**Hand-over after the customer visit**

The customer runs its own fleet for mapping, search and border watch. It wants an unarmed, battery-powered reconnaissance drone: a fixed-wing aircraft that takes off and lands vertically, because its crews work from tracks and clearings with no runway. They need 300 a year.

What they asked for:

- 3 hours in the air on one charge, cruising at about 18 m/s.
- It carries the camera they already own: a 90 mm ball, 0.55 kg, 12 V and 15 W, on four M3 points spaced 36 × 70 mm. It must see from the horizon to straight down. Keep 0.2 kg in hand for a later ball.
- All-up mass no more than 10.5 kg, and wing span no more than 3.2 m.
- It travels in a pack 900 mm long inside. One person puts it together in the field without tools, and changes the battery the same way.
- Landings are sometimes hard. Allow 3 g.
- It flies in rain and dust. They want IP55.
- Their own workshop does the repairs and pays for the parts. Motors, servos and speed controllers must come out with hand tools, without cutting a bonded joint, and they want few different spares on the shelf. A lead plugged in the wrong place must not burn anything.

Making cost should stay under €15,000 without the camera.

On our side, we machine, cut sheet, wire and assemble in house. Our regular suppliers cover plastics, composites, castings, forgings, sheet work, printing, turned parts, rubber, circuit boards and finishing.

## Design

## What three hours and 9.5 kg demand

I work to 9.5 kg, so the weight is 93 N. Thirty-six 21700 cells of 3.6 V and 6.5 Ah hold 842 Wh and weigh 36 × 74 g = 2.7 kg.

Three minutes of hover at about 1.6 kW take 80 Wh. The electronics take about 54 W. That leaves some 200 W for cruise. At 60% drive efficiency and 18 m/s, drag must stay near 200 × 0.6 / 18 = 6.7 N, a lift-to-drag ratio of 14. That is demanding, so nothing idle may stand in the airflow.

The load cases are full rotor thrust, a 3 g landing (280 N) and 12 N on each half of the tailplane at 25 m/s. A gust at that speed can bend the wing more than the rotors do; that case is still to be worked out for the tubes and joints.

## Hovering without paying for it in cruise

| Layout | For | Against |
|---|---|---|
| Four lift rotors and a pusher | No tilting | Four stopped 41 × 30 mm motors add about 1 N of drag (4 × 0.00123 m² × 198 Pa), before their booms |
| Tail-sitter | Fewest moving parts | In a 10 m/s wind the upright wing catches about 43 N, nearly half the weight |
| Three tilting rotors | Every motor works in both modes | Three tilt drives |

I choose three tilting rotors: two ahead of the wing, one above the fin. With the balance point at x 456, the tail carries 93 × 213 / 1,137 = 17.4 N and each front rotor 38 N. Full thrust is 60 + 60 + 29 = 149 N, 1.6 times the weight. With the pack nearly empty, the controllers' current limits leave an estimated 1.4 times. The front blades fold back along their pods for packing.

## A 2.8 m wing in a 900 mm pack

The wing has about 0.58 m², so it cruises at a lift coefficient of 0.8. Two half-wings of 1.33 m would not fit the pack, so each side has two panels, joined by tubes about six diameters deep.

The carry-through is an 18 × 14 mm aluminium tube, bent to the dihedral. Full thrust bends it by 60 N × 0.612 m = 36.7 N m, which gives 101 MPa. The 20 × 18.1 mm carbon spar sees 99 MPa where the carry-through ends.

The spar is bonded only at its root, because nylon skins swell with moisture and carbon does not.

A 28 × 26 mm carbon tube carries the tail and slides 130 mm into a sleeve. The tail rotor bends it by 29 N × 0.492 m = 14.3 N m, or 26 MPa.

## One tilt unit, three places

A servo directly on the pivot would be shorter, but its output bearing would carry thrust and landing shocks. Instead, a milled cradle turns on two F695 bearings, and the servo sits behind and works it through a 67 mm link with equal 14 mm cranks. The motor's axis crosses the pivot, so thrust puts no torque on the servo. The rear screw in each fork cheek is also the end stop, 3° past each end of the 0 to 100° range.

All three places share base, cradle, axle, link and servo. That serves both the cost aim and the customer's spares shelf.

| Axis | Needs, N m (estimates) | Has, rated / peak |
|---|---|---|
| Front tilt | 0.5: pod weight 0.2, gyroscopic 0.3 at 1 rad/s of roll | 1.0 / 2.5 |
| Front rotor | 1.0 in hover, 1.6 at full thrust | 1.2 / 1.6 |
| Tail rotor | 0.33 in hover, 0.55 at full thrust | 0.45 / 0.6 |
| Aileron | 0.2 at 25 m/s | 0.35 / 0.9 |
| Tailplane | 0.24: 24 N, 10 mm off the pivot | 0.35 / 0.9 |
| Rudder | 0.07 | 0.35 / 0.9 |

The front motor has no torque to spare at full thrust, and the tail motor only 0.05 N m. Both needs must be measured on a thrust stand; if either motor falls short, it must be a stronger one.

## Shells for 300 aircraft a year

Laminate would be lighter and stiffer. But each aircraft has 20 shells, and at two hours of lay-up each that is 12,000 hours a year. The cost aim rules it out. Moulded nylon over carbon tubes needs 18 moulds, because one pair of nacelle halves serves both wings.

| Pieces | Material | Process and what it asks |
|---|---|---|
| Nose, fuselage, wing skins, battery lid | PA6 | Injection moulded, 1.5 mm walls; ribs drafted 0.7° |
| Nacelle and fin halves | PA6-GF30 | Injection moulded; stiffer, because they carry thrust |
| Battery tub | PA6 V0 | Injection moulded, flame-retardant |
| Boom shell, tailplane, ailerons, rudder, ribs, frames, cowls, latches, legs | PA12 | Powder printed; long surfaces split, with holes to let powder out |
| Tilt bases, cradles, blade yokes | 7075-T6 | Milled, anodised |
| Carry-through | 7075-T6 | Bent tube, hard anodised |
| Axles, spacers | Stainless 303 | Turned; axles ground |
| Links, trays | 6061-T6 | Laser-cut; link eyes reamed |
| Cell holders; insulators | ABS V0; PC V0 | Die-cut |
| Battery buses | DC01 steel | Laser-cut, nickel-plated |
| Gauge window | Resin | Printed |
| Power board | FR4 | Four layers |

Bought parts include the carbon tubes, motors, servos, propellers, controllers, computer, radio, autopilot, cells and fan.

## Power and leads

The pack feeds three controllers, limited to 29, 29 and 16 A. With about 2 A for the rest, a cell gives 76 / 3 = 25 A if the three in parallel share evenly. That is too close to its 26 A limit to rely on: uneven sharing and the servos' peaks have to be worked out, and the controllers' limits lowered if need be. Each controller also supplies the tilt servo beside it.

The 8, 5 and 12 V outlets use three different plug series, so no lead fits another rail. Looms run along the wing's leading edge and under the boom tube. Plugs at the module joints mate as the parts slide home, and their contacts float, so the guides carry the load.

## Building and mending

The tilt units are built first, then the wings round their spars, then the fuselage round its frames. In the field the order is nose, boom, inner wings, wing lock, outer wings, tailplane, battery. Everything snaps except the tailplane, which has a thumb screw.

A tilt unit slides out of its fork after four screws, and a front one brings its controller. The surface servos come out on a cover, a frame or the skid, and the tail controller on the fin's cover. These units are bonded to their carriers, so each is replaced with its carrier.

## Check against the brief

| Target | Verdict |
|---|---|
| 3 h at 18 m/s | To be tested; it depends on the 6.7 N of drag, and uses the whole pack with no reserve. The autopilot must land it with charge left for a second approach; how much has to be worked out, and drag must fall further to pay for it, and for the longer legs and added weight asked for below |
| Camera and 0.2 kg reserve | Camera met looking ahead: ball sunk by a third into the nose, tilting from 15° above level to past straight down. In level and shallow views aft, the belly and the legs hide part of the picture, and longer legs will hide more; the customer must say whether turning the aircraft will do instead. The reserve stays open until mass and balance are worked out with it |
| 10.5 kg | To be weighed: a first sum of the pieces gives 9.66 kg without leads, so the 9.5 kg working mass is already overrun. Leads, sealing, longer legs and the 0.2 kg camera reserve must fit into the other 0.84 kg |
| Span 3.2 m | Met: 2.8 m |
| 900 mm pack | Met: boom 795 mm, outer wing with joiner 790 mm |
| No tools in the field | Met: snaps and one thumb screw, and two catches for the battery; whether one person can manage it is to be tried |
| 3 g landing | To be tested; 125 N on a leg bends its 12 × 4 mm carbon strip to about 370 MPa, and longer legs will raise that. Touching down on one leg can double it, so strip and printed mount must first be worked out for that |
| IP55 | Missed: the airframe is screened and drained, not sealed. Every electrical unit and plug that spray or dust can reach needs its own IP55 sealing; cooling has to be worked out, and weight goes up |
| Repairs with hand tools | Met for motors, servos and controllers |
| Few spares | Partly met: one tilt unit design, but the one surface servo is stocked bonded to four different carriers, and the one controller to two. Both must be screwed on instead, which takes some room in the wing; in the fin's foot, where the servo nearly fills the width, the fit is still to be checked |
| Wrong plug does no harm | Met for the three low-voltage rails; the other plugs are still to be checked |
| €15,000 | Not costed; parts, moulds and hours must be priced before release. Moulded shells, shared nacelle moulds and the common tilt unit serve it |

Trade-offs I accept:

- The front rotors must start and stop with their pods near level, or the folded blades hit the forks. At 8° the tips clear the ground by only about 28 mm, so crews need short grass or a mat. A stone on a track could still break a blade and throw the pieces, so the legs must be longer; by how much has to be worked out, their strips will bend more, and they add drag.
- Losing any rotor in hover loses the aircraft. It could fall on the crew, so the rotors must start only by radio from outside a clear circle, in which it also lands; its radius has to be worked out from hover height and wind. The model below has none of the changes I ask for here and in the table yet; they all hold up its release.
- The balance point is an estimated 20 mm ahead of the neutral point, 9% of the mean chord, so a heavier camera or a moved battery needs a fresh check.
- The nose halves are bonded round their tray, so the computer is reached only through the nose's openings, and so are the screws above the camera's mounts. Whether a key gets to them has to be checked; if not, the nose needs a hatch.

design.py (build123d, millimetres) builds the pieces and their assembly, and ends with product, the parts list, where each made piece names the folder of its shop programs. Part 1 of 4:

FILE: design.py
"""Three-rotor tilting VTOL camera aircraft, parked. Aircraft axes: x aft from the nose, y to the right wing, z up."""
import math
from bisect import bisect
from functools import cache
from itertools import accumulate

from build123d import *


CUT, KEEP = Mode.SUBTRACT, Mode.INTERSECT
LOW = (Align.CENTER, Align.CENTER, Align.MIN)
BOND = 0.1  # glue line
SEAM = 0.3  # gap between modules
SLIDE = 0.25  # a side, where printed and moulded pieces slide together
DRAFT = math.tan(math.radians(0.7))
SEAM_DRAFT = math.tan(math.radians(1.5))

# Stance: nose up, on two feet and the skid
PITCH, DATUM_HEIGHT = 6.5, 202

# Bodies along x, as rows of (x, bottom, top, half width, fullness, height of the widest line)
POD_ROWS = [(0, -5, 9, 7, 2, 2), (5, -11, 18, 12, 2, 2), (18, -20, 29, 21, 2.1, 3), (48, -32, 45, 33, 2.2, 4), (110, -47, 68, 47, 2.3, 8),
            (180, -60, 89, 57, 2.4, 13), (230, -64, 103, 61, 2.5, 17), (275, -66, 122, 62, 2.5, 21), (325, -66, 133, 63, 2.6, 24), (385, -64, 135, 63, 2.6, 25),
            (440, -61, 125, 62, 2.6, 25), (472, -58, 108, 61, 2.6, 24), (500, -55, 92, 59, 2.6, 22), (560, -49, 81, 55, 2.5, 17), (640, -40, 65, 47, 2.3, 10),
            (720, -34, 51, 38, 2.2, 6), (790, -32, 42, 32, 2.1, 4), (848, -31, 36, 29, 2, 2)]
BOOM_ROWS = [POD_ROWS[-1], (980, -31, 26, 25, 2, -3), (1120, -32, 16, 22, 2, -8), (1280, -34, 5, 20, 2, -14), (1400, -35, 2, 18, 2, -16),
             (1460, -33, 0, 15, 2.2, -16), (1515, -28, -2, 9, 2.4, -15), (1553, -21, -8, 2, 2.4, -15)]
NACELLE_ROWS = [(-32, -20, 22, 29, 2.3, 1), (-10, -21, 25, 32, 2.3, 1), (20, -21, 32, 33, 2.3, 1), (50, -20, 35, 33, 2.4, 2), (100, -17, 34, 30, 2.4, 3),
                (145, -8, 31, 26, 2.4, 5), (200, 2, 26, 19, 2.2, 9), (250, 2, 17, 11, 2, 7), (285, 1, 6, 4, 2, 3)]
TAIL_ARM_ROWS = [(-32, -20, 22, 28, 2.3, 1), (-10, -21, 25, 30, 2.3, 1), (20, -21, 30, 31, 2.3, 1), (50, -21, 27, 30, 2.4, 1), (80, -21, 23, 26, 2.4, 0),
                 (105, -20, 19, 19, 2.3, 0), (122, -18, 16, 12, 2.2, 0), (134, -15, 11, 5, 2, -2), (140, -13, 0, 2, 2, -6)]
FRONT_COWL_ROWS = [(-72, -27.7, 27.7, 27.7, 2, 0), (-55, -30, 28.5, 28.5, 2, 0), (-35, -35, 29, 28.5, 2.2, -1), (-10, -42, 29, 27, 2.6, -4), (10, -42, 28, 25, 2.8, -6),
                   (25, -37, 25, 23, 2.7, -7), (36, -28, 18, 19, 2.4, -7), (43, -16, 8, 11, 2, -5)]
TAIL_COWL_ROWS = [(-54, -25, 26, 25, 2.5, 0), (-40, -27, 27, 26, 2.5, 0), (-20, -30, 27, 26, 2.6, -1), (5, -31, 27, 25, 2.8, -2), (20, -30, 25, 23, 2.8, -3),
                  (28, -25, 20, 20, 2.5, -3), (34, -14, 12, 13, 2, -2)]
PYLON_ROWS = [(1108, 4, 15, 3, 2, 8), (1125, 0, 19, 10, 2.4, 8), (1150, -2, 21, 14, 3, 7), (1180, -3, 22, 15, 3.5, 6), (1205, -4, 19, 14, 3, 4), (1230, -4, 13, 9, 2.4, 2), (1250, -3, 5, 3, 2, 0)]
HULL_WALL, BOOM_WALL, MOUTH_WALL, FIN_WALL, NACELLE_WALL, PRINT_WALL = 1.5, 0.9, 1.7, 1.3, 1.4, 1.2
LINING = HULL_WALL + BOND  # where frames begin, under the outside
BOOM_JOINT = POD_ROWS[-1][0]
FIN_JOINT = 1226  # a bonded seam under the tailplane
TONGUE, CROWN_TONGUES, KEEL_TONGUES = (3, 1.1), [(495, 550), (578, 820)], [(342, 466), (548, 666), (738, 798)]  # lap and thickness; from x, to x
NOSE_SEAM, NOSE_RAKE = 242, 0.4  # x of the seam at z = 0, and how it leans forward
LID_Z, LID_FRONT, LID_REAR, LID_RAKE, LID_CORNER = 75, 268, 470, 0.7, 12
SCALLOPS, SCALLOP_Z, SCALLOP_RADIUS, SCALLOP_DEPTH, SCALLOP_LEAN = (330, 398), 100, 120, 4, 25  # for the fingers, in the lid's sides

# Aerofoils, as rows of (station, leading edge, trailing edge)
ROOT, PANEL_JOINT, TIP = 72, 720, 1400
INNER_ROWS = [(ROOT, 377, 641), (PANEL_JOINT, 377, 603)]
OUTER_ROWS = [INNER_ROWS[-1], (950, 378, 576), (1150, 382, 545), (1280, 399, 520), (1350, 425, 507), (1385, 454, 501), (TIP, 481, 497)]
TAILPLANE_ROWS = [(0, 1141, 1279), (60, 1142, 1278), (130, 1147, 1276), (220, 1165, 1272), (265, 1187, 1267), (295, 1211, 1262), (310, 1231, 1257), (315, 1243, 1253)]
FIN_ROWS = [(-15, 1378, 1551, 16), (2, 1388, 1550, 15), (9, 1402, 1549, 14.5), (19, 1409, 1548, 13.8), (40, 1411, 1546, 13), (120, 1411, 1536, 12.5),
            (213, 1411, 1525, 12.5), (224, 1411, 1523, 13.5), (232, 1411, 1521, 16), (240, 1411, 1519, 20), (248, 1411, 1517, 21)]  # and half the thickness
WING_UPPER, WING_LOWER, TAILPLANE_HALF = 0.078, 0.036, 0.045  # height above and below the chord line, in chords
TRAILING_LAND = 0.5  # of each skin
WING_WALL, TAILPLANE_WALL = 1.5, 0.8
SPAR_X, WING_Z, DIHEDRAL, INCIDENCE = 450, 37, 1, 3
ROOT_FLARE = [(24, 17), (42, 9), (56, 3), (65, 0.8), (ROOT, 0)]  # station, growth of the root fairing
TAILPLANE_Z = 35

# Tilts
FRONT_PIVOT, TAIL_PIVOT = (243, 612, 51), (1380, 0, 254)
FRONT_TILT, TAIL_TILT, TILT_RANGE = 30, 34, 100
FORK_GAP, LOBE_TIP, LOBE_HALF, ARM_BREATHER = 21, 28, 17, (90, 12)
NACELLE_BLEND, BLEND_X = 7, (142, 155, 175, 200, 225, 250, 268)  # into the wing's upper skin
NACELLE_RING, NACELLE_RIB_HALF, NACELLE_SLOT, NACELLE_OUTLETS = (106, 132), 8, 430, (84, 91, 98)

# Tilt unit, one design for all three pods: a servo behind the pivot works the cradle through a link
AXLE_D, AXLE_THREAD = 5, 10
BEARING_D, BEARING_W, BEARING_FLANGE, BEARING_RING = 13, 4, 15, 7.6  # F695
BEARING_SEAT, CRANK_SEAT, SPACER_SEAT, LEAD_IN = BEARING_D - 0.01, 2.98, 6.98, 0.3  # pressed
BASE_HALF, BASE_HIGH, BASE_BAR, BASE_END, BASE_CORNER = 24, 11, (46, 51), 103, 4.5
SERVO_WALL = (2, 5)  # the base's tail, across y
BASE_NOTCHES = [(-15, -6, 0), (10, 17, 3)]  # for the motor leads and the link: from y, to y, floor
CRADLE_HALF, CRADLE_CHEEK, CRADLE_HIGH, CRADLE_HUB, CRADLE_PLATE = 19, 4, 13, 10, 4
CRADLE_FILLET, COWL_LUG = 3.2, 2.5
MOTOR_FACE, MOTOR_CIRCLE, MOTOR_VENT, LEAD_BORE, COWL_SCREW_Z = -44, 25, 10, 7, 9.5  # four M3 on a 25 circle
STOP_RADIUS, STOP_PAST, LUG_REACH, LUG_WIDE = 16, 3, (18.5, 17), 6
CRANK, CRANK_MID, TILT_LINK = 14, 50, 67  # the crank stands upright at mid travel
FORK_SEAT = 27.5
COWL_FLAT, COWL_RELIEF = 20.5, LOBE_TIP + 2
FRONT_SWING, TAIL_SWING = (48, 42), (38.5, 35)  # radius swept by a pod's tail, and where the roof begins
LINK_WIDE, LINK_THICK, PIN_D = 6.5, 2.5, 3
SURFACE_LINK, LINK_EYE = 36, PIN_D + 0.05
AXLE_FIT, AXLE_DRILL, SPACER = AXLE_D - 0.02, 13, (AXLE_D, 7, BASE_HALF - CRADLE_HALF - 1.05)  # spacer: bore, diameter, length
CONTROLLER_TRAY, CONTROLLER_SCREWS = (45.5, 101.5, -20.7, 8), [(sum(BASE_BAR) / 2, y) for y in (-18, 2)]  # on the front units' bases
CONTROLLER_THREAD, CONTROLLER_DRILL = 6, 8

# Servos: length, width, case height, output from the nearer end
TILT_SERVO, SURFACE_SERVO = (36, 15, 25, 8), (30, 10, 25, 6)
SERVO_EARS, SERVO_EAR_UNDER, SERVO_EAR_THICK = (11.5, -31.5), -3.5, 2
SPLINE_D, SPLINE_FLAT, ARM_UNDER, ARM_TOP, SERVO_CORNER = 5, 2, 0.7, 3.2, 2
TILT_SERVO_Y = SERVO_WALL[1] - SERVO_EAR_UNDER

# Rotors
FRONT_MOTOR, TAIL_MOTOR = (50, 40), (41, 30)  # diameter, height to the propeller's seat
SHAFT_D, SHAFT_OUT, HUB_SCREW, HUB_HIGH, SPINNER_SEAT = 6, 12, 8, 10, 18
YOKE_HALF, YOKE_WIDE, YOKE_SLOT, YOKE_SLOT_FROM, FOLD_RADIUS, FOLD_PIN = 37, 13.6, 6.4, 25.8, 32, 4
YOKE_CORNER = 2.2
FRONT_SPINNER = [(25, 1), (24, 9), (19, 17), (11, 23), (4, 25)]
TAIL_SPINNER = [(17, 1), (16, 11), (12, 21), (7, 28), (4, 31)]
FOLDING_BLADE = [(4, 5.8, 5.6, 0), (9, 6, 5.6, 0), (18, 11, 5.2, 18), (36, 26, 4.5, 25), (65, 37, 3.8, 20), (100, 37, 3.2, 14), (140, 29, 2.4, 11), (175, 18, 1.7, 9), (190, 9, 1.2, 8), (195, 3, 0.8, 8)]  # station, chord, thickness, twist
TAIL_BLADE = [(6, 13, 7, 20), (18, 13, 6, 32), (40, 25, 4, 34), (70, 28, 3, 24), (105, 22, 2.2, 17), (135, 13, 1.5, 14), (148, 7, 1.1, 13), (152, 2.5, 0.8, 13)]
ROTOR_CLOCKS, BLADE_SPLAY = (50, -18, -3), (14, 7)
CONING = 6  # past flat, to the heel's stop; full thrust cones a blade by 2.4

# Wing structure, in the chord plane
SPAR_Z, SPAR_D, JOINER_D, CARRY_HALF, CARRY_BEND, CARRY_WALL = 4.8, 20, 18, 185, 300, 2
OUTER_JOINER, SPAR_END, SPAR_SLEEVE = (610, 890), 3, 22  # the spar is bonded at its root only, so that the skins can swell and shrink along it
INNER_RIBS, OUTER_RIBS, RIB = (230, 396, 590, 634), (820, 880, 1050, 1180), 1
FUSELAGE_GATE, FIN_GATE = (520, ROOT - 0.5, 30), 62  # where the shells are filled
INNER_GATES, OUTER_GATES = ({side: (x + 3 * side, y, 0) for side in (1, -1)} for x, y in ((509, 390), (460, 1044)))  # of the upper and the lower skin
LOOM_X = 412
ROOT_PIN, JOINT_PIN, LOCATING_PIN, PIN_PLAY = (580, 2.7), (500, 3.8), (4, 20), 2  # each pin stands in a slot, and takes torque only
PLUG_WIDE, PLUG_HIGH, PLUG_BODY, SOCKET_BODY = 26, 11, 8, 10
PLUG_EARS, PLUG_EAR, SOCKET_MOUTH, PLUG_FLOAT = 32, 1.2, (22, 7), 0.5
LOCK_X, LOCK_Y, LOCK_WIDE, LOCK_HALF, LOCK_THICK, LOCK_PEG, LOCK_LEDGE, LOCK_FLARE = 510, 95, 22, 112, 3, 14, 1, 4
PEG, PEG_SLIT, LOCK_BARB = 6.4, 2.2, 0.8  # snap pegs
RIB_DEPTH, RIB_PLATE, BARB = 10, 1.5, 1.3
LATCH_X, LATCH_Y, LATCH_Z, LATCH_HOOK, LATCH_ROOT = (461, 481), (700, 778), (12.6, 16.9), 708, 735
LATCH_NAIL = 12  # room for a fingertip
STRIP_X = 520  # the outer root rib shows from here back

# Control surfaces: hinge from, hinge to
AILERON_HINGE, AILERON_LIP, AILERON_COVE = ((548, 738, 2.4), (492, 1260, 1.4)), -4.4, -7.6
AILERON_SPAN = math.dist(*AILERON_HINGE)
AILERON_SERVO_Y, HINGE_ROD, AILERON_END = 30, (-8, 531), 1
HINGE_EYES, EYE_THICK, EYE_D = [(131, SLIDE), (262, 1.5), (393, 1.5)], 2.4, 5.6  # station, and play a side: the first locates the aileron
HATCH, HATCH_SCREWS, HATCH_SEAT = (-64, -23, 16, 65), [(-54, 21), (-48, 60)], -2.5  # under each aileron servo, from the hinge's root
RUDDER_FOOT, RUDDER_LEAN, RUDDER_SPAN, RUDDER_LIP, RUDDER_COVE = (1508, 0, 17), 5.3, 194, -4.2, -8.8
RUDDER_SERVO_Z, SURFACE_WALL, RUDDER_ROD, RUDDER_END = -3, 0.9, (5.2, 200.2), 0.8
SERVO_WELL, SKID_SCREW = (-25.5, 7.5, 5), (2, -36, 8)  # the rudder's servo comes out through the keel: from x, to x, half width; x, z, seat
ELEVATOR_PIVOT, ROCKER_HALF, ROCKER_TABLE, LUG_RADIUS, ROCKER_SEAT = (1178, 0, 24), 10, (-10, 30, 14, 5.5), 3.4, PIN_D - 0.05  # table: from x, to x, half width, top
TAILPLANE_SCREW, THUMB_SCREW, NUT_SEAT = (20, 18.4), (12, 2.5, 20), 1.9  # x and seat; head, its height, length
TAILPLANE_KEYS, KEY_HIGH = [(-5, 6), (TAILPLANE_SCREW[0], 9)], 4.5  # two unequal cones, so that it goes on one way only: x, diameter
TAILPLANE_SPAR, TAILPLANE_RIBS = (6, 8, 130), (13.5, 70, 128, 190, 250)  # behind the pivot, diameter, half length
ELEVATOR_ROD, ROD_WAIST, ELEVATOR_HORN, HORN_HALF, ELEVATOR_SERVO_Y, ELEVATOR_SERVO_Z = 236, 4, 16, 5, 4, 7.5
AILERON_SPLIT, AILERON_RIBS, HORN = 262, 4, (27, 33)

# Fuselage fittings
GIMBAL, BALL_D, GIMBAL_TOP, DAMPERS = (157, 0, -70), 90, 64.2, [(x, y) for x in (-18, 18) for y in (-35, 35)]
NOSE_TRAY_Z, NOSE_TRAY, TRAY_THICK = 4.2, [(108, 43), (215, 55)], 1.2  # outline: x, half width
MAIN_TRAY_Z, MAIN_TRAY = -21, [(424.5, 46), (436, 46), (446, 44), (560, 44), (657, 33)]
DECK_SCREW, DECK_LUG = (430.5, 41), (36.5, -31)  # x, y; the lug's inner face and underside
DAMPER_HIGH, BMS, BMS_X = 10, (100, 58, 8), 372
COMPUTER_X, COMPUTER_FEET = GIMBAL[0], [(x, y) for x in (-39, 39) for y in (-22, 22)]
BOARD_X, BOARD_SIZE, BOARD_CORNER, BOARD_HOLES, STANDOFF = 490, (100, 76, 1.6), 4, [(x, y) for x in (-45, 45) for y in (-33, 33)], 8
BOARD_PLUGS = {"battery": (-40, -9), "second battery": (-40, 9), "right": (-24, 29), "left": (-24, -29), "tail": (-8, 0), "8 V": (43, 21), "5 V": (43, 0), "12 V": (43, -21)}
RADIO_X, RADIO_HOLES = 490, [(x, y) for x in (-25, 25) for y in (-20, 20)]
AUTOPILOT_X, AUTOPILOT, PAD_THICK = 588, (66, 46, 20), 4
GNSS = (156, 0, 56)
FAN, FAN_SIZE, FAN_BORE, FAN_HUB, FAN_PITCH = (100, 0, 33), (40, 10), 37.4, 21, 32  # a standard 40 x 10 fan
RING_LAP, NOSE_PLUG = (-12, 9), (213.3, 0, 48)  # ahead of and behind the nose's seam
CLASP_X, CLASP_Z, CLASP_WIDE, CLASP_TONGUE, CLASP_HOOK, CLASP_THICK = (204, 238, 289), 21, 18, 12, (207, 214), 3  # x: tip, root, tail
FRAME_X, FRAME_BEAM, FRAME_WALL = (438, 458), (30.5, 55), 2
MAST, MAST_HIGH, PITOT_Z, PITOT_DROOP, PITOT_LENGTH = (188, 20, 86), 50, 38, 7, 140
PITOT_D, PITOT_SEAT, PITOT_TIP, HOSE_Y = 6, 8, 45, 1.3
MAST_HOLE = (8.2, (*MAST[:2], MAST[2] + 10), (*MAST[:2], MAST[2] - 8))  # drilled after moulding: diameter, from, to
LEG_ROOT, LEG_SPLAY, LEG_TANG, LEG_NOTCH = (300, 30, -52), 43, (30, 7, -11, 13), (278, 322, -47)
NOTCH_CORNER = 6
LEG_ROWS = [(12, 0, 38, 9), (50, 3, 37, 9), (100, 10, 30, 8), (140, 16, 21, 6.5), (151, 18, 16, 5.5), (156, 18, 9, 3)]  # station, sweep, chord, thickness
BUTTON, BUTTON_LEAN = (564, 0, 80.4), 10.5
BELLY_SENSOR, BELLY_LEAN, BELLY_WHIP, BELLY_STUB, STUB_LEAN = (525, 0, -53.6), -5.6, (475, 0, -57.7), (730, 0, -33.65), -2.3
SERVICE_PORT, GRILLE_X, GRILLE_Z, MESH_LAP = (409, 10), range(478, 524, 9), (-34, 2), 5
VENT, VENT_WAY, VENT_NORMAL = (631, 31, 56), (38, -31, 14), (0.2, 0.6, 0.8)
VENT_HOLES = (-11, 0, 11)
SPIGOT, SPIGOT_WALL, BOOM_BUTTON, BUTTON_D, BUTTON_TONGUE = (826, 888), 2, (863, 1), 9, 22
TUBE_D, TUBE_Z, TUBE_X, SLEEVE_D, SLEEVE_X = 28, -13.5, (758, 1425), 30, 668  # the boom's carbon tube, and the sleeve that it slides into
BOOM_FRAMES, BOOM_COLLAR, FIN_FRAMES = (1030, 1160), 11, (1240, 1310, 1380, 1400, 1420)
BOOM_PLUG_Z, BOOM_PIN_Z, FRAME_SCREW = 10, 24, (20.5, -4)
FIN_COVER, FIN_WINDOW, FIN_SCREWS = (1421, 1478, 76, 192), (1433, 1469, 112, 178), [(x, z) for x in (1427, 1472) for z in (82, 186)]
FIN_VENT_X, FIN_VENT_Z = range(1446, 1462, 4), (44, 64)
ESC, NACELLE_ESC, FIN_ESC = (45, 26, 9), (78.5, -5.5, BASE_HIGH + TRAY_THICK + BOND), (1451, 7, 147)
SKID = (1440, 1500, 5)  # from x, to x, half width
LEG_SCREW, LEG_SEAT, LEG_BOSS = (-10, 7), 6.5, (40, 18)
LEG_CORE, LEG_CORE_FROM, LEG_CORE_LEAN = (12, 4, 135), (-1.2, 0, -10.2), 6  # a carbon strip in each leg
DRAIN = 805  # in the keel
STUB_ROWS = [(0, 0, 24, 11), (-6, 3, 15, 8), (-16, 10, 11, 6), (-25, 17, 6, 3)]  # z, sweep, chord, thickness
VENT_ROWS = [(-24, -4, 1.5, 2, 2, 0), (-17, -6, 4, 6, 2.2, 0), (-3, -6, 5.5, 8, 2.2, 0), (12, -6, 5.5, 7.5, 2.2, 0), (23, -6, 4.5, 6, 2.2, 0)]

# Battery: 12S3P of 21700 cells, whose lid is the hump
TUB_X, TUB_HALF, TUB_FLOOR, TUB_WALL, TUB_CORNER = (272, 421), 44, -38, 1.2, 5
TUB_RIM, TUB_LEAD_IN, TUB_VENT = LID_Z + BOND + TUB_WALL, (5, 9), (390, 6)  # lead-in: across, high; vent: x, diameter
CELL_D, CELL_HOLE, CELL_LENGTH, CELL_PITCH, CELL_COUNT = 21.4, 21.8, 70, 23, 6
HOLDER, HOLDER_CORNER, HOLDER_THICK, HOLDER_Y, BUS_THICK = 141.6, 13, 2, 27, 0.3
CELL_BUTTON, INSULATOR, INSULATOR_HOLE, BARRIER, BARRIER_CORNER, MINUS_LEAD_X = 0.6, 0.5, 11.5, (12, 70), 2, 389
PACK = (sum(TUB_X) / 2, 0, TUB_FLOOR + TUB_WALL + BOND + HOLDER / 2)
HOLDER_FOOT, HOLDER_TOP = (TUB_X[1] - TUB_X[0] - 2 * (TUB_WALL + BOND + DRAFT * (TUB_RIM - PACK[2] - s * HOLDER / 2)) for s in (-1, 1))  # its lengths
PACK_PLUG = (SPAR_X, 0, 73.6)
CATCH_X, CATCH_Z, CATCH_HOOK, CATCH_THICK, GAUGE = (354, 374), (38, 86), (41, 46), 3.2, (394, 444, 12)


# ---------------------------------------------------------------- plain solids

def bar(x0, x1, y0, y1, z0, z1):
    low = (min(x0, x1), min(y0, y1), min(z0, z1))
    return Solid.make_box(abs(x1 - x0), abs(y1 - y0), abs(z1 - z0), Plane(low))


def rod(d, a, b, d_end=None):
    """A cylinder or cone from point a to point b."""
    run = Vector(b) - Vector(a)
    plane = Plane(a, z_dir=run)
    return Solid.make_cone(d / 2, d_end / 2, run.length, plane) if d_end else Solid.make_cylinder(d / 2, run.length, plane)


def prism(axis, points, a, b, radius=0):
    """A polygon drawn along "x" (points are y, z), "y" (x, z) or "z" (x, y), from a to b."""
    k = "xyz".index(axis)
    face = Face(Wire.make_polygon([(*p[:k], a, *p[k:]) for p in points]))
    if radius:
        face = face.fillet_2d(radius, face.vertices())
    return Solid.extrude(face, [(b - a) * (i == k) for i in range(3)])


def corners(u0, u1, v0, v1):
    return [(u0, v0), (u1, v0), (u1, v1), (u0, v1)]


def drafted(axis, u0, u1, v0, v1, a, b, slope=DRAFT):
    """A rib: that rectangle at a, growing by its draft on the way to b."""
    k, g = "xyz".index(axis), slope * abs(b - a)
    tip, foot = ([(*p[:k], at, *p[k:]) for p in corners(u0 - grow, u1 + grow, v0 - grow, v1 + grow)] for at, grow in ((a, 0), (b, g)))
    flanks = [(tip[i - 1], tip[i], foot[i], foot[i - 1]) for i in range(4)]
    return Solid(Shell([Face(Wire.make_polygon(points)) for points in (tip, foot, *flanks)]))


def other_hand(part):
    return part.mirror(Plane.XZ)


# ---------------------------------------------------------------- lofted skin

def row_at(rows, s):
    """The row at station s, on curves that pass through the given rows and never overshoot them."""
    rates = [[(v - u) / (b[0] - a[0]) for u, v in zip(a, b)] for a, b in zip(rows, rows[1:])]
    slopes = [rates[0], *([2 * p * q / (p + q) if p * q > 0 else 0 for p, q in zip(a, b)] for a, b in zip(rates, rates[1:])), rates[-1]]
    k = min(max(bisect([r[0] for r in rows], s) - 1, 0), len(rows) - 2)
    h = rows[k + 1][0] - rows[k][0]
    t = (s - rows[k][0]) / h
    return [(1 + 2 * t) * (1 - t) ** 2 * a + t * (1 - t) ** 2 * h * p + t * t * (3 - 2 * t) * b + t * t * (t - 1) * h * q
            for a, b, p, q in zip(rows[k], rows[k + 1], slopes[k], slopes[k + 1])]


def stations(rows, a, b, step):
    """Stations from a to b: the rows' own, and more where those lie over a step apart."""
    given = [a, *(r[0] for r in rows if a + 2 < r[0] < b - 2), b]
    return [p + (q - p) * i / n for p, q in zip(given, given[1:]) for n in [math.ceil((q - p) / step)] for i in range(n)] + [b]


def inset_row(rows, x, wall):
    row, before, after = (row_at(rows, x + d) for d in (0, -0.5, 0.5))
    for i, sign in ((1, 1), (2, -1), (3, -1)):
        row[i] += sign * wall * math.hypot(1, after[i] - before[i])
    return row


def oval(x, z0, z1, half, n, mid, lean, side=1):
    """One side of a section, from the keel to the crown. It leans away from the centre plane, for draft."""
    fine = []
    for k in range(-200, 201):
        t = k * math.pi / 400
        y, rise = half * abs(math.cos(t)) ** (2 / n) * (abs(k) < 200), abs(math.sin(t)) ** (2 / n)
        high = z1 - mid - lean * y if k > 0 else z0 - mid + lean * y
        fine.append(Vector(x, side * y, mid + high * rise))
    run = [0, *accumulate((b - a).length for a, b in zip(fine, fine[1:]))]
    spots = [(bisect(run, s := run[-1] * k / 14) - 1, s) for k in range(1, 14)]
    points = [fine[0], *(fine[i] + (fine[i + 1] - fine[i]) * ((s - run[i]) / (run[i + 1] - run[i])) for i, s in spots), fine[-1]]
    ways = [Vector(0, side * sign, lean) * (run[-1] / 14) for sign in (1, -1)]
    return Edge.make_spline(points, ways, parameters=list(range(15)), scale=False)


def hull(rows, wall=0.0, a=None, b=None, half=False, lean=0.0, step=35):
    """A smooth body through rows from x = a to b, less a wall. half: its right side only, which as a room reaches 1 past the centre plane."""
    wires = []
    for x in stations(rows, rows[0][0] if a is None else a, rows[-1][0] if b is None else b, step):
        row = inset_row(rows, x, wall)
        keel, crown, past = Vector(x, 0, row[1]), Vector(x, 0, row[2]), Vector(0, -1, 0)
        if half:
            rest = Wire.make_polygon([crown, crown + past, keel + past, keel] if wall else [crown, keel], close=False).edges()
        else:
            rest = [oval(*row, lean, -1)]
        wires.append(Wire([oval(*row, lean), *rest]))
    return Solid.make_loft(wires)


def pod(wall=0.0, a=None, b=None, half=False):
    return hull(POD_ROWS, wall, a, b, half, SEAM_DRAFT)


def boom(wall=0.0, a=None, b=None, half=False):
    return hull(BOOM_ROWS, wall, a, b, half, SEAM_DRAFT, 45)


def pylon(wall=0.0, a=None, b=None, half=False):
    return hull(PYLON_ROWS, wall, a, b, half, SEAM_DRAFT, 15)


def nacelle(wall=0.0, a=None, b=None, half=False):
    return hull(NACELLE_ROWS, wall, a, b, half, SEAM_DRAFT, 20)


def hull_side(rows, x, z):
    _, z0, z1, half, n, mid = row_at(rows, x)
    return half * (1 - ((z - mid) / ((z1 if z > mid else z0) - mid)) ** n) ** (1 / n)


def pod_side(x, z):
    return hull_side(POD_ROWS, x, z)


def foil_height(x, le, te, high, wall=0.0):
    """Height of one face of a four-digit aerofoil over its chord line; with a wall, of the room under it."""
    if wall:
        turns = [k * math.pi / 60 for k in range(-30, 31)]
        return min(foil_height(x + wall * math.sin(t), le, te, high) - wall * math.cos(t) for t in turns)
    u = max(x - le, 0) / (te - le)
    return 10 * high * (0.2969 * u ** 0.5 - 0.126 * u - 0.3516 * u ** 2 + 0.2843 * u ** 3 - 0.1036 * u ** 4) + TRAILING_LAND * u


def foil_points(le, te, high, wall, start, end):
    return [(x := start + (end - start) * (k / 14) ** 2, foil_height(x, le, te, high, wall)) for k in range(15)]


def outline(curves, place, extra=()):
    """A closed section: splines through each list of points, joined by straight lines by way of the extra points."""
    lists = [[Vector(place(*p)) for p in points] for points in curves]
    edges = [Edge.make_spline(points, parameters=list(range(len(points)))) for points in lists]
    ends = [lists[-1][-1], *(Vector(place(*p)) for p in extra), lists[0][0]]
    pairs = [(a[-1], b[0]) for a, b in zip(lists, lists[1:])] + list(zip(ends, ends[1:]))
    return Wire(edges + [Edge.make_line(a, b) for a, b in pairs if (a - b).length > 1e-6])


def half_foil(le, te, high, wall, place):
    """The section of one skin down to the chord line; as a room, it reaches past that line."""
    if not wall:
        return outline([foil_points(le, te, high, 0, le, te)], place, [(te, 0)])
    points = foil_points(le, te, high, wall, le + wall, te)
    points[0] = (le + wall, points[0][1] - 0.3)
    return outline([points], place, [(te, -3), (le + wall, -3)])


def whole_foil(le, te, upper, lower, wall, place, end=1.0):
    """Both faces of a section, less a wall (or grown, if that is negative), as far as a share of the chord."""
    if wall < 0:
        le, te, upper, lower, wall = le + wall, te - wall / 2, upper - wall, lower - wall, 0
    span = (le + wall + 1.5 * bool(wall), le + (te - le) * end)
    return outline([foil_points(le, te, upper, wall, *span), [(x, -h) for x, h in foil_points(le, te, lower, wall, *span)][::-1]], place)


def wing_row(y):
    return row_at(INNER_ROWS if y <= PANEL_JOINT else OUTER_ROWS, y)[1:]


def wing_section(y, wall=0.0, end=1.0, like=None):
    le, te = wing_row(like or y)
    return whole_foil(le, te, WING_UPPER * (te - le), WING_LOWER * (te - le), wall, lambda x, h: (x, y, h), end)


def wing_top(x, y):
    le, te = wing_row(y)
    return foil_height(x, le, te, WING_UPPER * (te - le))


def panel_half(rows, ys, share, side, wall=0.0):
    """The upper (side 1) or lower half of a panel through the stations ys."""
    edges = [row_at(rows, abs(y))[1:] for y in ys]
    return Solid.make_loft([half_foil(le, te, share * (te - le), wall, lambda x, h: (x, y, side * h)) for y, (le, te) in zip(ys, edges)], len(ys) == 2)


def fin(a, b, wall=0.0):
    """Its right half."""
    rows = [row_at(FIN_ROWS, z) for z in stations(FIN_ROWS, a, b, 30)]
    return Solid.make_loft([half_foil(le, te, high, wall, lambda x, h: (x, h, z)) for z, le, te, high in rows])


def dihedral_frame(side):
    return Pos(0, 0, WING_Z) * Rot(side * DIHEDRAL, 0, 0)


def wing_frame(side):
    """The chord plane of the right (1) or left wing."""
    return dihedral_frame(side) * Pos(SPAR_X, 0, 0) * Rot(0, INCIDENCE, 0) * Pos(-SPAR_X, 0, 0)


def nacelle_frame(side):
    x, y, z = FRONT_PIVOT
    return dihedral_frame(side) * Pos(x, side * y, z - WING_Z - y * math.sin(math.radians(DIHEDRAL)))


def root_fairing():
    return wing_frame(1) * Solid.make_loft([wing_section(y, -grow, like=ROOT) for y, grow in ROOT_FLARE])


def fork_profile(wall=0.0):
    """The side view of a fork, less a wall: round lobes, and a step up to the roof behind the pod."""
    centre, half = LOBE_HALF - LOBE_TIP, LOBE_HALF - wall
    points = [(centre, -half), (10, -half), (28 + wall, wall - 22), (28 + wall, -80), (300, -80), (300, 45), (44 + wall, 45), (31 + wall, half), (centre, half)]
    return prism("y", points, -40, 40) + rod(2 * half, (centre, -40, 0), (centre, 40, 0))


def frame(origin, z, x):
    return Plane(origin, x_dir=x, z_dir=z).location


def spot(place, *point):
    """Where a point of a placed frame lies."""
    return (place * Pos(*point)).position


def way(place, *direction):
    return spot(place, *direction) - place.position


def mirrored(place):
    """The place on the left side, for a piece that is symmetric about its own XZ plane."""
    flip = lambda v: (v.X, -v.Y, v.Z)
    return frame(flip(place.position), flip(way(place, 0, 0, 1)), flip(way(place, 1, 0, 0)))


def hinge_frame(a, b):
    """Y along the hinge from a to b, X aft."""
    along = (Vector(b) - Vector(a)).normalized()
    aft = along.cross(Vector(0, 0, 1))
    return frame(a, aft.cross(along), aft)


AIRCRAFT = Pos(0, 0, DATUM_HEIGHT) * Rot(0, PITCH, 0)
SEAM_FRAME = Pos(NOSE_SEAM, 0, 0) * Rot(0, -math.degrees(math.atan(NOSE_RAKE)), 0)
AILERON_FRAME = hinge_frame(*AILERON_HINGE)
AILERON_BAY = hinge_frame(*[(x, y, 0) for x, y, _ in AILERON_HINGE])
RUDDER_FRAME = Pos(RUDDER_FOOT) * Rot(0, -RUDDER_LEAN, 0)
LEG_FRAME = Pos(LEG_ROOT) * Rot(180 + LEG_SPLAY, 0, 0)
VENT_FRAME = frame(VENT, VENT_NORMAL, Vector(VENT_WAY).project_to_plane(Plane((0, 0, 0), z_dir=VENT_NORMAL)))
BUTTON_FRAME = Pos(BUTTON) * Rot(0, BUTTON_LEAN, 0)
SENSOR_FRAME, WHIP_FRAME = (Pos(at) * Rot(0, BELLY_LEAN, 0) for at in (BELLY_SENSOR, BELLY_WHIP))
STUB_FRAME = Pos(BELLY_STUB) * Rot(0, STUB_LEAN, 0)
NOSE_SOCKET = frame(NOSE_PLUG, (-1, 0, 0), (0, 1, 0))
ROOT_PLUG, PANEL_PLUG = (frame((LOOM_X, y, SPAR_Z), (0, 1, 0), (1, 0, 0)) for y in (ROOT, PANEL_JOINT - SEAM / 2))
FAN_FRAME = frame(FAN, (-1, 0, 0), (0, 1, 0))
LEG_CORE_FRAME = Pos(LEG_CORE_FROM) * Rot(0, LEG_CORE_LEAN, 0)
CARRY_FRAME = Pos(spot(wing_frame(0), SPAR_X, 0, SPAR_Z))


# ---------------------------------------------------------------- moulded shells
# Each *_form gives the outside, the room (less its ribs and bosses) and the openings.

def shell(outside, room, openings, drilled=(), tongues=()):
    with BuildPart() as part:
        add(outside)
        add(room, mode=CUT)
        if tongues:
            add(tongues)
        for opening in [*openings, *drilled]:
            add(opening, mode=CUT)
    return part.part


def seam_x(z):
    return NOSE_SEAM - NOSE_RAKE * z


def lid_region(gap=SEAM):
    rise, x0, x1 = 120, LID_FRONT + gap, LID_REAR - gap
    return prism("y", [(x0 - LID_RAKE * rise, LID_Z + rise), (x0, LID_Z), (x1, LID_Z), (x1 + LID_RAKE * rise, LID_Z + rise)], -120, 120, LID_CORNER)


def leg_notch(gap, y0, y1):
    x0, x1, top = LEG_NOTCH
    return prism("y", corners(x0 + gap, x1 - gap, -80, top - gap), y0, y1, NOTCH_CORNER - gap)


def ledge(x0, x1, top, inner):
    return drafted("y", x0, x1, top - 1.4, top - 0.2, inner, 66)


@cache
def nose_form():
    ahead = prism("y", [(0, -80), (seam_x(-80) - SEAM, -80), (seam_x(130) - SEAM, 130), (0, 130)], -5, 90)
    ribs = [ledge(NOSE_TRAY[0][0], 128, NOSE_TRAY_Z, 38), ledge(190, NOSE_TRAY[1][0], NOSE_TRAY_Z, 47),
            drafted("y", GNSS[0] - 18, GNSS[0] + 18, GNSS[2] - 1.4, GNSS[2] - 0.2, 6, 50)]
    room = (pod(HULL_WALL, 0, 310, True) & ahead).cut(*ribs)
    well = rod(BALL_D + 7, (GIMBAL[0], 0, -75), (GIMBAL[0], 0, -14)) & bar(0, 300, -1, 90, -90, 0)
    window = bar(CLASP_HOOK[0] - 0.5, CLASP_HOOK[1] + 0.05, 55, 66, CLASP_Z - CLASP_TONGUE / 2 + 1.5, CLASP_Z + CLASP_TONGUE / 2 - 1.5)
    return pod(0, 0, 310, True) & ahead, room, [well, window]


def make_nose_right():
    return shell(*nose_form(), [rod(*MAST_HOLE)])


def make_nose_left():
    return other_hand(shell(*nose_form()))


def root_fairing_room():
    le, te = wing_row(ROOT)
    rows = [*ROOT_FLARE[:-1], (ROOT - HULL_WALL, 0.1)]
    heights = [share * (te - le) - HULL_WALL for share in (WING_UPPER, WING_LOWER)]
    return wing_frame(1) * Solid.make_loft([whole_foil(le + 2 - grow, te - 9 + grow, *(h + grow for h in heights), 0, lambda x, h: (x, y, h)) for y, grow in rows])


def plug_seat(deep=24):
    """Round a mated plug and socket, with a shoulder behind the ears of each."""
    half, high = PLUG_WIDE / 2 + BOND, PLUG_HIGH / 2 + BOND
    return bar(-half, half, -high, high, -deep, deep) + bar(-PLUG_EARS / 2 - BOND, PLUG_EARS / 2 + BOND, -high, high, -PLUG_EAR, SEAM + PLUG_EAR)


def root_pocket(wide, grow, y0, y1):
    """Round the socket in the fuselage's side; its draft allows for the dihedral."""
    half, high = wide / 2 + grow, PLUG_HIGH / 2 + grow
    return drafted("y", LOOM_X - half, LOOM_X + half, SPAR_Z - high, SPAR_Z + high, y0, y1, SEAM_DRAFT)


def spanwise(d, x, z, y0, y1, d_end=None):
    return rod(d, (x, y0, z), (x, y1, z), d_end)


def pin_slot(x, z, y0, y1, d0, d1):
    """A chordwise slot of width d0 at y0 and d1 at y1."""
    return Solid.make_loft([(Plane((x, y, z), (1, 0, 0), (0, 1, 0)) * SlotOverall(d + PIN_PLAY, d)).wire() for y, d in ((y0, d0), (y1, d1))], True)


def battery_guides(low, top):
    """Ribs that stand 0.4 off the tub's drafted sides and ends"""
    inset = DRAFT * (TUB_RIM - top) - 0.4
    ribs = [(TUB_X[0] + inset - 1.2, TUB_HALF - 12), (315, TUB_HALF - inset), (345, TUB_HALF - inset), (TUB_X[1] - inset, TUB_HALF - 12)]
    return [drafted("y", x, x + 1.2, low, top, inner, 66) for x, inner in ribs]


@cache
def seam_laps():
    """Slabs under the fuselage's crown and keel. Their faces have draft, and run out into the right half's wall."""
    (lap, thick), slabs = TONGUE, []
    for spans, face, out in ((CROWN_TONGUES, 2, 1), (KEEL_TONGUES, 1, -1)):
        for a, b in spans:
            heights = [(x, inset_row(POD_ROWS, x, LINING + thick)[face]) for x in stations(POD_ROWS, a, b, 35)]
            section = [(-lap, lap * DRAFT), (25, -25 * DRAFT), (25, 5), (-lap, 5)]
            slabs.append(Solid.make_loft([Wire.make_polygon([(x, y, z + out * rise) for y, rise in section]) for x, z in heights]))
    return slabs


def seam_tongues():
    """The right half's tongues, which lap inside the left half."""
    inside = other_hand(pod(LINING, 180, None, True))
    return [slab & inside for slab in seam_laps()]


@cache
def fuselage_form(side):
    wing = wing_frame(1)
    region = prism("y", [(seam_x(-80), -80), (BOOM_JOINT, -80), (BOOM_JOINT, 140), (seam_x(140), 140)], -5, 90) - lid_region(0)
    outside = (pod(0, 180, None, True) + root_fairing()) & region
    outside = outside.cut(wing * pin_slot(*ROOT_PIN, ROOT + 1, ROOT - 9, LOCATING_PIN[0] + 0.5, LOCATING_PIN[0] + 0.1), wing * root_pocket(PLUG_EARS, BOND, ROOT - PLUG_EAR, ROOT + 1))
    ribs = battery_guides(-32, MAIN_TRAY_Z - 2.3) + battery_guides(52, LID_Z - 1.5) + seam_laps() * (side > 0)
    above = MAIN_TRAY_Z + TRAY_THICK + 1.4 + SLIDE  # the main tray slides between ledges, below and above it in turn
    ribs += [ledge(340, 415, TUB_FLOOR, 24), ledge(462, 490, MAIN_TRAY_Z, 40), ledge(545, 575, MAIN_TRAY_Z, 39), ledge(630, 655, MAIN_TRAY_Z, 29)]
    ribs += [ledge(505, 530, above, 40), ledge(595, 620, above, 34), ledge(LID_FRONT - 18, TUB_X[1] + 3, LID_Z - 0.6, TUB_HALF + 1)]  # the last stiffens the bay's rim
    ribs += [wing * pin_slot(*ROOT_PIN, ROOT - 10.5, ROOT - 1, 6.6, 7.4), wing * root_pocket(PLUG_EARS, 1.2, ROOT - 3, ROOT - 1)]
    room = ((pod(HULL_WALL, 180, None, True) + root_fairing_room()) & region).cut(*ribs)
    openings = [wing * spanwise(JOINER_D + 1, SPAR_X, SPAR_Z, ROOT - 4, ROOT + 2), wing * root_pocket(PLUG_WIDE, BOND, ROOT, ROOT - 4),
                leg_notch(0, -1, 56), bar(CATCH_X[0] + 3, CATCH_X[1] - 3, 57, 66, *CATCH_HOOK),
                SENSOR_FRAME * bar(-20.1, 20.1, -1, 12.1, -2, 6), BUTTON_FRAME * rod(16.2, (0, 0, -4), (0, 0, 2))]
    openings += [place * rod(6.2, (0, 0, -2), (0, 0, 4)) for place in (WHIP_FRAME, STUB_FRAME)]
    keel = row_at(POD_ROWS, DRAIN)[1]
    openings += [rod(3, (DRAIN, 0, keel - 2), (DRAIN, 0, keel + 4)), *[bar(x, x + 3, 36, 66, *GRILLE_Z) for x in GRILLE_X]]
    return outside, room, openings + [spanwise(14.2, *SERVICE_PORT, 57, 66)] * (side > 0)


def vent_holes():
    return [(4, tuple(spot(VENT_FRAME, s, 0, 6)), tuple(spot(VENT_FRAME, s, 0, -7))) for s in VENT_HOLES]


def make_fuselage_right():
    return shell(*fuselage_form(1), [rod(*hole) for hole in vent_holes()], seam_tongues())


def make_fuselage_left():
    return other_hand(shell(*fuselage_form(-1), [rod(*hole) for hole in vent_holes()]))


def surface_servo_room():
    """Round a surface servo, in its own frame."""
    length, wide, high, output = SURFACE_SERVO
    return bar(output - length - BOND, output + BOND, -wide / 2 - BOND, wide / 2 + BOND, -high - 1, 1)


def on_tube(d, x0, x1):
    return rod(d, (x0, 0, TUBE_Z), (x1, 0, TUBE_Z))


def servo_well(gap, z0, z1):
    x0, x1, half = SERVO_WELL
    return RUDDER_FRAME * bar(x0 - gap, x1 + gap, -half - gap, half + gap, z0, z1)


@cache
def fin_form(side):
    """Half the fin, with the motor arm and the boom's tail, whose ribs close on the carbon tube. The leads pass under the tube."""
    arm, start = Pos(TAIL_PIVOT), FIN_JOINT + BOND / 2
    fork = lambda wall, end: hull(TAIL_ARM_ROWS, wall, None, end, True, SEAM_DRAFT, 20) & fork_profile(wall)
    outside = boom(0, start, None, True).fuse(pylon(0, start, None, True), fin(-15, 248), arm * fork(0, None).cut(*fork_seats(1)))
    room = boom(FIN_WALL, start, 1545, True).fuse(pylon(FIN_WALL, start, 1240, True), fin(-12, 246, FIN_WALL), arm * fork(FIN_WALL, 134))
    ribs = [drafted("y", x, x + RIB, TUBE_Z - 9, top, 0, 24) for x, top in [(start - 0.3, 20), *((x, 12) for x in FIN_FRAMES)]]
    decks = [(-28, -33, -32), (-28, -2, 0.5), (RUDDER_COVE - RIB, RUDDER_SPAN - 0.5, RUDDER_SPAN + 2), (RUDDER_COVE, RUDDER_ROD[1] + SEAM, RUDDER_ROD[1] + SEAM + RIB)]
    ribs += [RUDDER_FRAME * drafted("y", x, 45, z0, z1, 0, 16) for x, z0, z1 in decks]
    ribs += [RUDDER_FRAME * drafted("y", RUDDER_COVE - RIB, RUDDER_COVE, -1, RUDDER_SPAN + 1, 0, 14), *[arm * rib for rib in fork_ribs(1)]]
    openings = [RUDDER_FRAME * bar(RUDDER_LIP, 60, -1, 20, 0, RUDDER_SPAN), RUDDER_FRAME * bar(RUDDER_COVE, 0, -1, 6, 0, RUDDER_SPAN),
                on_tube(TUBE_D + BOND, start - 1, TUBE_X[1] + 1), servo_well(SLIDE, -60, RUDDER_SERVO_Z + SEAM),
                RUDDER_FRAME * rod(SPLINE_D + 0.2, (0, 0, -4), (0, 0, 1)), RUDDER_FRAME * rod(PIN_D + 0.2, (0, 0, RUDDER_SPAN - 1), (0, 0, RUDDER_SPAN + 3)),
                *[arm * opening for opening in (*fork_openings(1, TAIL_SWING), spanwise(4, *ARM_BREATHER, 10, 30))]]
    if side > 0:
        ribs += [spanwise(4.8, x, z, 0.8, 14, 5.2) for x, z in FIN_SCREWS]
        outside = outside.cut(*[spanwise(1.7, x, z, 2.2, 15) for x, z in FIN_SCREWS])
        openings += [bar(*FIN_WINDOW[:2], 7, 16, *FIN_WINDOW[2:]), *[bar(x, x + 2, 7, 16, *FIN_VENT_Z) for x in FIN_VENT_X]]
    else:
        x, z, seat = SKID_SCREW
        ribs += [RUDDER_FRAME * spanwise(6.4, x, z, SERVO_WELL[2], 12, 6.7)]
        outside = outside.cut(*[RUDDER_FRAME * spanwise(d, x, z, y, 12) for d, y in ((2.5, SERVO_WELL[2]), (4.6, seat))])
    return outside, room.cut(*ribs), openings


def make_fin_right():
    return shell(*fin_form(1))


def make_fin_left():
    return other_hand(shell(*fin_form(-1)))


def wing_rib(y, x_end, side, tube=0):
    """A chordwise rib of one skin, with its saddle for a tube and its notch for the loom."""
    rib = drafted("z", 370, x_end, y - RIB / 2, y + RIB / 2, 0, side * 24)
    cuts = [spanwise(tube + BOND, SPAR_X, SPAR_Z, y - 2, y + 2)] if tube else []
    if tube and side > 0:
        cuts += [drafted("z", SPAR_X - tube / 2 - 0.1, SPAR_X + tube / 2 + 0.1, y - 2, y + 2, SPAR_Z + 0.8, -1), drafted("z", LOOM_X - 10, LOOM_X + 8, y - 2, y + 2, 9, -1, 0.1)]
    return rib.cut(*cuts) if cuts else rib

def gate_post(gate, side):
    x, y, z = gate
    return rod(3, gate, (x, y, z + side * 24), 3.5)


def latch_window(y0, y1):
    return bar(LATCH_X[0] - SEAM, LATCH_X[1] + SEAM, y0 - SEAM, y1 + SEAM, 9, 22)


def nacelle_slot():
    """Where the nacelle's rib and the looms pass through the upper skin."""
    le, y, half = INNER_ROWS[0][1], FRONT_PIVOT[1], NACELLE_RIB_HALF + SLIDE
    return drafted("z", le - 6, NACELLE_SLOT, y - half, y + half, 20, -1)


@cache
def inner_skin_form(side):
    share, ys = WING_UPPER if side > 0 else WING_LOWER, (ROOT + SEAM, PANEL_JOINT - SEAM / 2)
    room = panel_half(INNER_ROWS, ys, share, side, WING_WALL).cut(*[wing_rib(y, 560, side, SPAR_D) for y in INNER_RIBS], gate_post(INNER_GATES[side], side))
    holes = [bar(LOCK_X - PEG / 2 - 1, LOCK_X + PEG / 2 + 1, LOCK_Y - LOCK_PEG / 2 - 1, LOCK_Y + LOCK_PEG / 2 + 1, 6, 24), nacelle_slot()]
    return panel_half(INNER_ROWS, ys, share, side), room, [*holes, latch_window(LATCH_Y[0] - LATCH_NAIL, PANEL_JOINT + 2)] if side > 0 else []


def make_inner_upper_skin_right():
    return shell(*inner_skin_form(1))


def make_inner_lower_skin_right():
    return shell(*inner_skin_form(-1))


def make_inner_upper_skin_left():
    return other_hand(make_inner_upper_skin_right())


def make_inner_lower_skin_left():
    return other_hand(make_inner_lower_skin_right())


def bay_point(x, y):
    return tuple(spot(AILERON_BAY, x, y, 0))[:2]


def strip_outline(gap):
    """The tail of the outer root rib, which lies flush between the skins and the aileron."""
    edge = bay_point(STRIP_X - AILERON_HINGE[0][0], -0.5)
    return [(STRIP_X + gap, PANEL_JOINT - 2), (STRIP_X + gap, edge[1] - gap), bay_point(70, -0.5 - gap), (bay_point(70, 0)[0], PANEL_JOINT - 2)]


AILERON_SERVO = frame((-SURFACE_LINK, AILERON_SERVO_Y, 0), (0, -1, 0), (1, 0, 0))


def servo_saddles(side):
    room = AILERON_FRAME * AILERON_SERVO * surface_servo_room()
    return [AILERON_BAY * drafted("z", -62.5, -24, y, y + RIB, 0, side * 16) - room for y in (AILERON_SERVO_Y + 8, AILERON_SERVO_Y + 21)]


def hatch(gap):
    x0, x1, y0, y1 = HATCH
    return AILERON_BAY * prism("z", corners(x0 + gap, x1 - gap, y0 + gap, y1 - gap), -12, 1, 3)


@cache
def outer_skin_form(side):
    share, root = WING_UPPER if side > 0 else WING_LOWER, PANEL_JOINT + SEAM / 2
    hinge_x = lambda y: row_at([(b, a) for a, b, _ in AILERON_HINGE], y)[1]
    ribs = [wing_rib(y, hinge_x(y) + AILERON_COVE - 0.5, side, JOINER_D * (y < OUTER_JOINER[1])) for y in OUTER_RIBS]
    ribs += [drafted("z", SPAR_X - RIB / 2, SPAR_X + RIB / 2, OUTER_JOINER[1] + 3, 1340, 0, side * 20), gate_post(OUTER_GATES[side], side)]
    bay = lambda *box: AILERON_BAY * drafted("z", *box, 0, side * 16)
    ribs += [bay(AILERON_COVE - RIB, AILERON_COVE, 1, AILERON_SPAN + 2)]
    if side > 0:
        ribs += servo_saddles(side) + [AILERON_BAY * (rod(5, (x, y, 0), (x, y, 18), 5.4) - rod(1.7, (x, y, -1), (x, y, 8))) for x, y in HATCH_SCREWS]
    eye = AILERON_BAY * drafted("z", -1.6, 1.6, AILERON_SPAN - 2, AILERON_SPAN + 9, AILERON_HINGE[1][2], -1) + AILERON_FRAME * spanwise(3.3, 0, 0, AILERON_SPAN - 2, AILERON_SPAN + 9)
    ribs += [bay(AILERON_COVE - 0.5, 12, AILERON_SPAN + 1, AILERON_SPAN + 3.5) - eye]
    room = panel_half(OUTER_ROWS, stations(OUTER_ROWS, root, 1384, 60), share, side, WING_WALL).cut(*ribs)
    inboard, edge, _, back = strip_outline(0)
    notch = [inboard, edge, bay_point(AILERON_LIP, -0.5), bay_point(AILERON_LIP, AILERON_SPAN + 0.5), bay_point(70, AILERON_SPAN + 0.5), back]
    outside = panel_half(OUTER_ROWS, stations(OUTER_ROWS, root, TIP, 60), share, side)
    return outside, room, [prism("z", notch, -side, side * 16), latch_window(*LATCH_Y) if side > 0 else hatch(0)]


def make_outer_upper_skin_right():
    return shell(*outer_skin_form(1))


def make_outer_lower_skin_right():
    return shell(*outer_skin_form(-1))


def make_outer_upper_skin_left():
    return other_hand(make_outer_upper_skin_right())


def make_outer_lower_skin_left():
    return other_hand(make_outer_lower_skin_right())


def tub_section(inset, z):
    """The tub's rim, less an inset, carried down to z with its draft. Its foot is bevelled, to find the guides."""
    across, high = TUB_LEAD_IN
    levels = [(at, inset + DRAFT * (TUB_RIM - at) + more) for at, more in ((TUB_RIM, 0), (z + high, 0), (z, across))]
    faces = [Face(Wire.make_polygon([(x, y, at) for x, y in corners(TUB_X[0] + g, TUB_X[1] - g, -TUB_HALF + g, TUB_HALF - g)])) for at, g in levels]
    return Solid.make_loft([f.fillet_2d(TUB_CORNER - inset, f.vertices()).outer_wire() for f in faces], True)


def gauge_prism(gap):
    x0, x1, half = GAUGE
    return prism("z", corners(x0 + gap, x1 - gap, -half + gap, half - gap), 119, 140, 3)


def scallops(grow):
    dy, dz = polar(SCALLOP_RADIUS - SCALLOP_DEPTH, SCALLOP_LEAN)
    return [Pos(x, s * (pod_side(x, SCALLOP_Z) + dy), SCALLOP_Z + dz) * Rot(0, 0, s * 90) * Solid.make_sphere(SCALLOP_RADIUS + grow) for x in SCALLOPS for s in (1, -1)]


@cache
def lid_form():
    ends = [drafted("z", x, x + 1.1, -70, 70, LID_Z + TUB_WALL + 2 * BOND, 135) for x in (LID_FRONT + 3, LID_REAR - 8)]
    outside, room = pod(0, 180, 560) & lid_region(), (pod(HULL_WALL, 180, 560) & lid_region()).cut(*ends)
    return outside.cut(*scallops(0)), room.cut(*scallops(HULL_WALL)), [gauge_prism(0)]


def make_battery_lid():
    return shell(*lid_form())


PACK_SOCKET = frame(PACK_PLUG, (0, 0, 1), (0, 1, 0))


def tub_form():
    """Its flange shuts the lid from below, and carries the plug."""
    rim = (pod(LINING, 180, 560) & bar(LID_FRONT + 1, LID_REAR - 1, -70, 70, TUB_RIM, TUB_RIM + 1)).faces().sort_by(Axis.Z)[0]
    outside = tub_section(0, TUB_FLOOR) + Solid.extrude(rim, (0, 0, -TUB_WALL))
    x, d = TUB_VENT
    return outside, tub_section(TUB_WALL, TUB_FLOOR + TUB_WALL), [PACK_SOCKET * plug_seat() & bar(0, 500, -50, 50, LID_Z + BOND, 90), rod(d, (x, 0, TUB_FLOOR), (x, 0, TUB_FLOOR + 3))]


def make_battery_tub():
    return shell(*tub_form())


def fork_ribs(side):
    """Inside a lobe: rails and a shoulder for the tilt base, and the screws' bosses."""
    inner, end = side * FORK_GAP, BASE_BAR[1] + BOND
    rails = [drafted("y", -8, end + 1, z, z + 1.1, inner, side * 36) for z in (BASE_HIGH + 0.25, -BASE_HIGH - 1.35)]
    bosses = [spanwise(8.6, x, 0, side * (BASE_HALF + BOND), side * 36, 9) for x in (0, STOP_RADIUS)]
    return [*rails, *bosses, drafted("y", end + 0.1, end + 1.2, -40, 40, inner, side * 36)]


def fork_openings(side, swing):
    """The gap for the pod, the channel in which the tilt base slides home, and the screws' holes."""
    (radius, roof), start = swing, -side
    return [bar(-50, roof, start, side * FORK_GAP, -15, 60), spanwise(2 * radius, 0, 0, start, side * FORK_GAP) & bar(-30, 60, -30, 30, -30, 0),
            bar(-50, BASE_BAR[1] + BOND, start, side * (BASE_HALF + BOND), -BASE_HIGH - 0.15, BASE_HIGH + 0.15),
            *[spanwise(3.2, x, 0, start, side * FORK_SEAT) for x in (0, STOP_RADIUS)]]


def fork_seats(side):
    return [spanwise(6.2, x, 0, side * FORK_SEAT, side * 36, 6.5) for x in (0, STOP_RADIUS)]


NACELLE_WING = nacelle_frame(1).inverse() * wing_frame(1)  # the chord plane, about the front pivot


def nacelle_blend():
    """A fillet from the nacelle's side to the wing's upper skin, which is also its bonding flange."""
    sections = []
    for x in BLEND_X:
        chordwise = x + FRONT_PIVOT[0]
        foot = spot(NACELLE_WING, chordwise, FRONT_PIVOT[1], wing_top(chordwise, FRONT_PIVOT[1])).Z
        size = min(NACELLE_BLEND, 0.45 * (row_at(NACELLE_ROWS, x)[2] - foot))
        corner, head = (Vector(x, hull_side(NACELLE_ROWS, x, z) - 0.5, z) for z in (foot + 0.8, foot + 0.8 + size))
        toe, sunk = corner + (0, size, 0), Vector(0, 0, -3)
        arc = Edge.make_three_point_arc(head, (head + toe) / 4 + corner / 2, toe)
        sections.append(Wire([arc, *Wire.make_polygon([toe, toe + sunk, head + (0, 0, -size) + sunk, head], close=False).edges()]))
    return Solid.make_loft(sections)


@cache
def nacelle_form():
    """Half a nacelle. The halves close round the nacelle's rib and lie on the wing; the same pair serves both wings."""
    y, widest = FRONT_PIVOT[1], max(row[3] for row in NACELLE_ROWS)
    seat = Solid.make_loft([wing_section(y + d, -BOND, like=y - widest) for d in (-5, 40)], True) + bar(wing_row(y)[0] + 7, 600, y - 5, y + 40, -40, 1)
    body = lambda wall, end: nacelle(wall, None, end, True) & fork_profile(wall)
    outlets = [drafted("y", x, x + 4, -30, -10, 14, -1) for x in NACELLE_OUTLETS]  # the rotor's wash goes in at the fork, over the controller, and out here
    outside = (body(0, None) + nacelle_blend()).cut(*fork_seats(1))
    return outside, body(NACELLE_WALL, 265).cut(*fork_ribs(1)), [*fork_openings(1, FRONT_SWING), *outlets, NACELLE_WING * seat]


def make_nacelle_right():
    return shell(*nacelle_form())


def make_nacelle_left():
    return other_hand(make_nacelle_right())


# ---------------------------------------------------------------- tilt unit

def polar(radius, angle):
    return radius * math.cos(math.radians(angle)), radius * math.sin(math.radians(angle))


CRANK_PIN = polar(CRANK, 90 + CRANK_MID)
EAR_HOLES = [(TILT_LINK - x, 0) for x in SERVO_EARS]
MOTOR_HOLES = [polar(MOTOR_CIRCLE / 2, 45 + 90 * k) for k in range(4)]
SERVO_WINDOW = (TILT_LINK - TILT_SERVO[3] + TILT_SERVO[0] / 2, TILT_SERVO[0] + 2 * BOND, TILT_SERVO[1] + 2 * BOND)  # centre x, length, height


def lead_in(d, x, z, y):
    """The chamfer at the mouth of a seat in a side face."""
    return spanwise(d + 2 * LEAD_IN, x, z, y, y - math.copysign(2 * LEAD_IN, y), d - 2 * LEAD_IN)
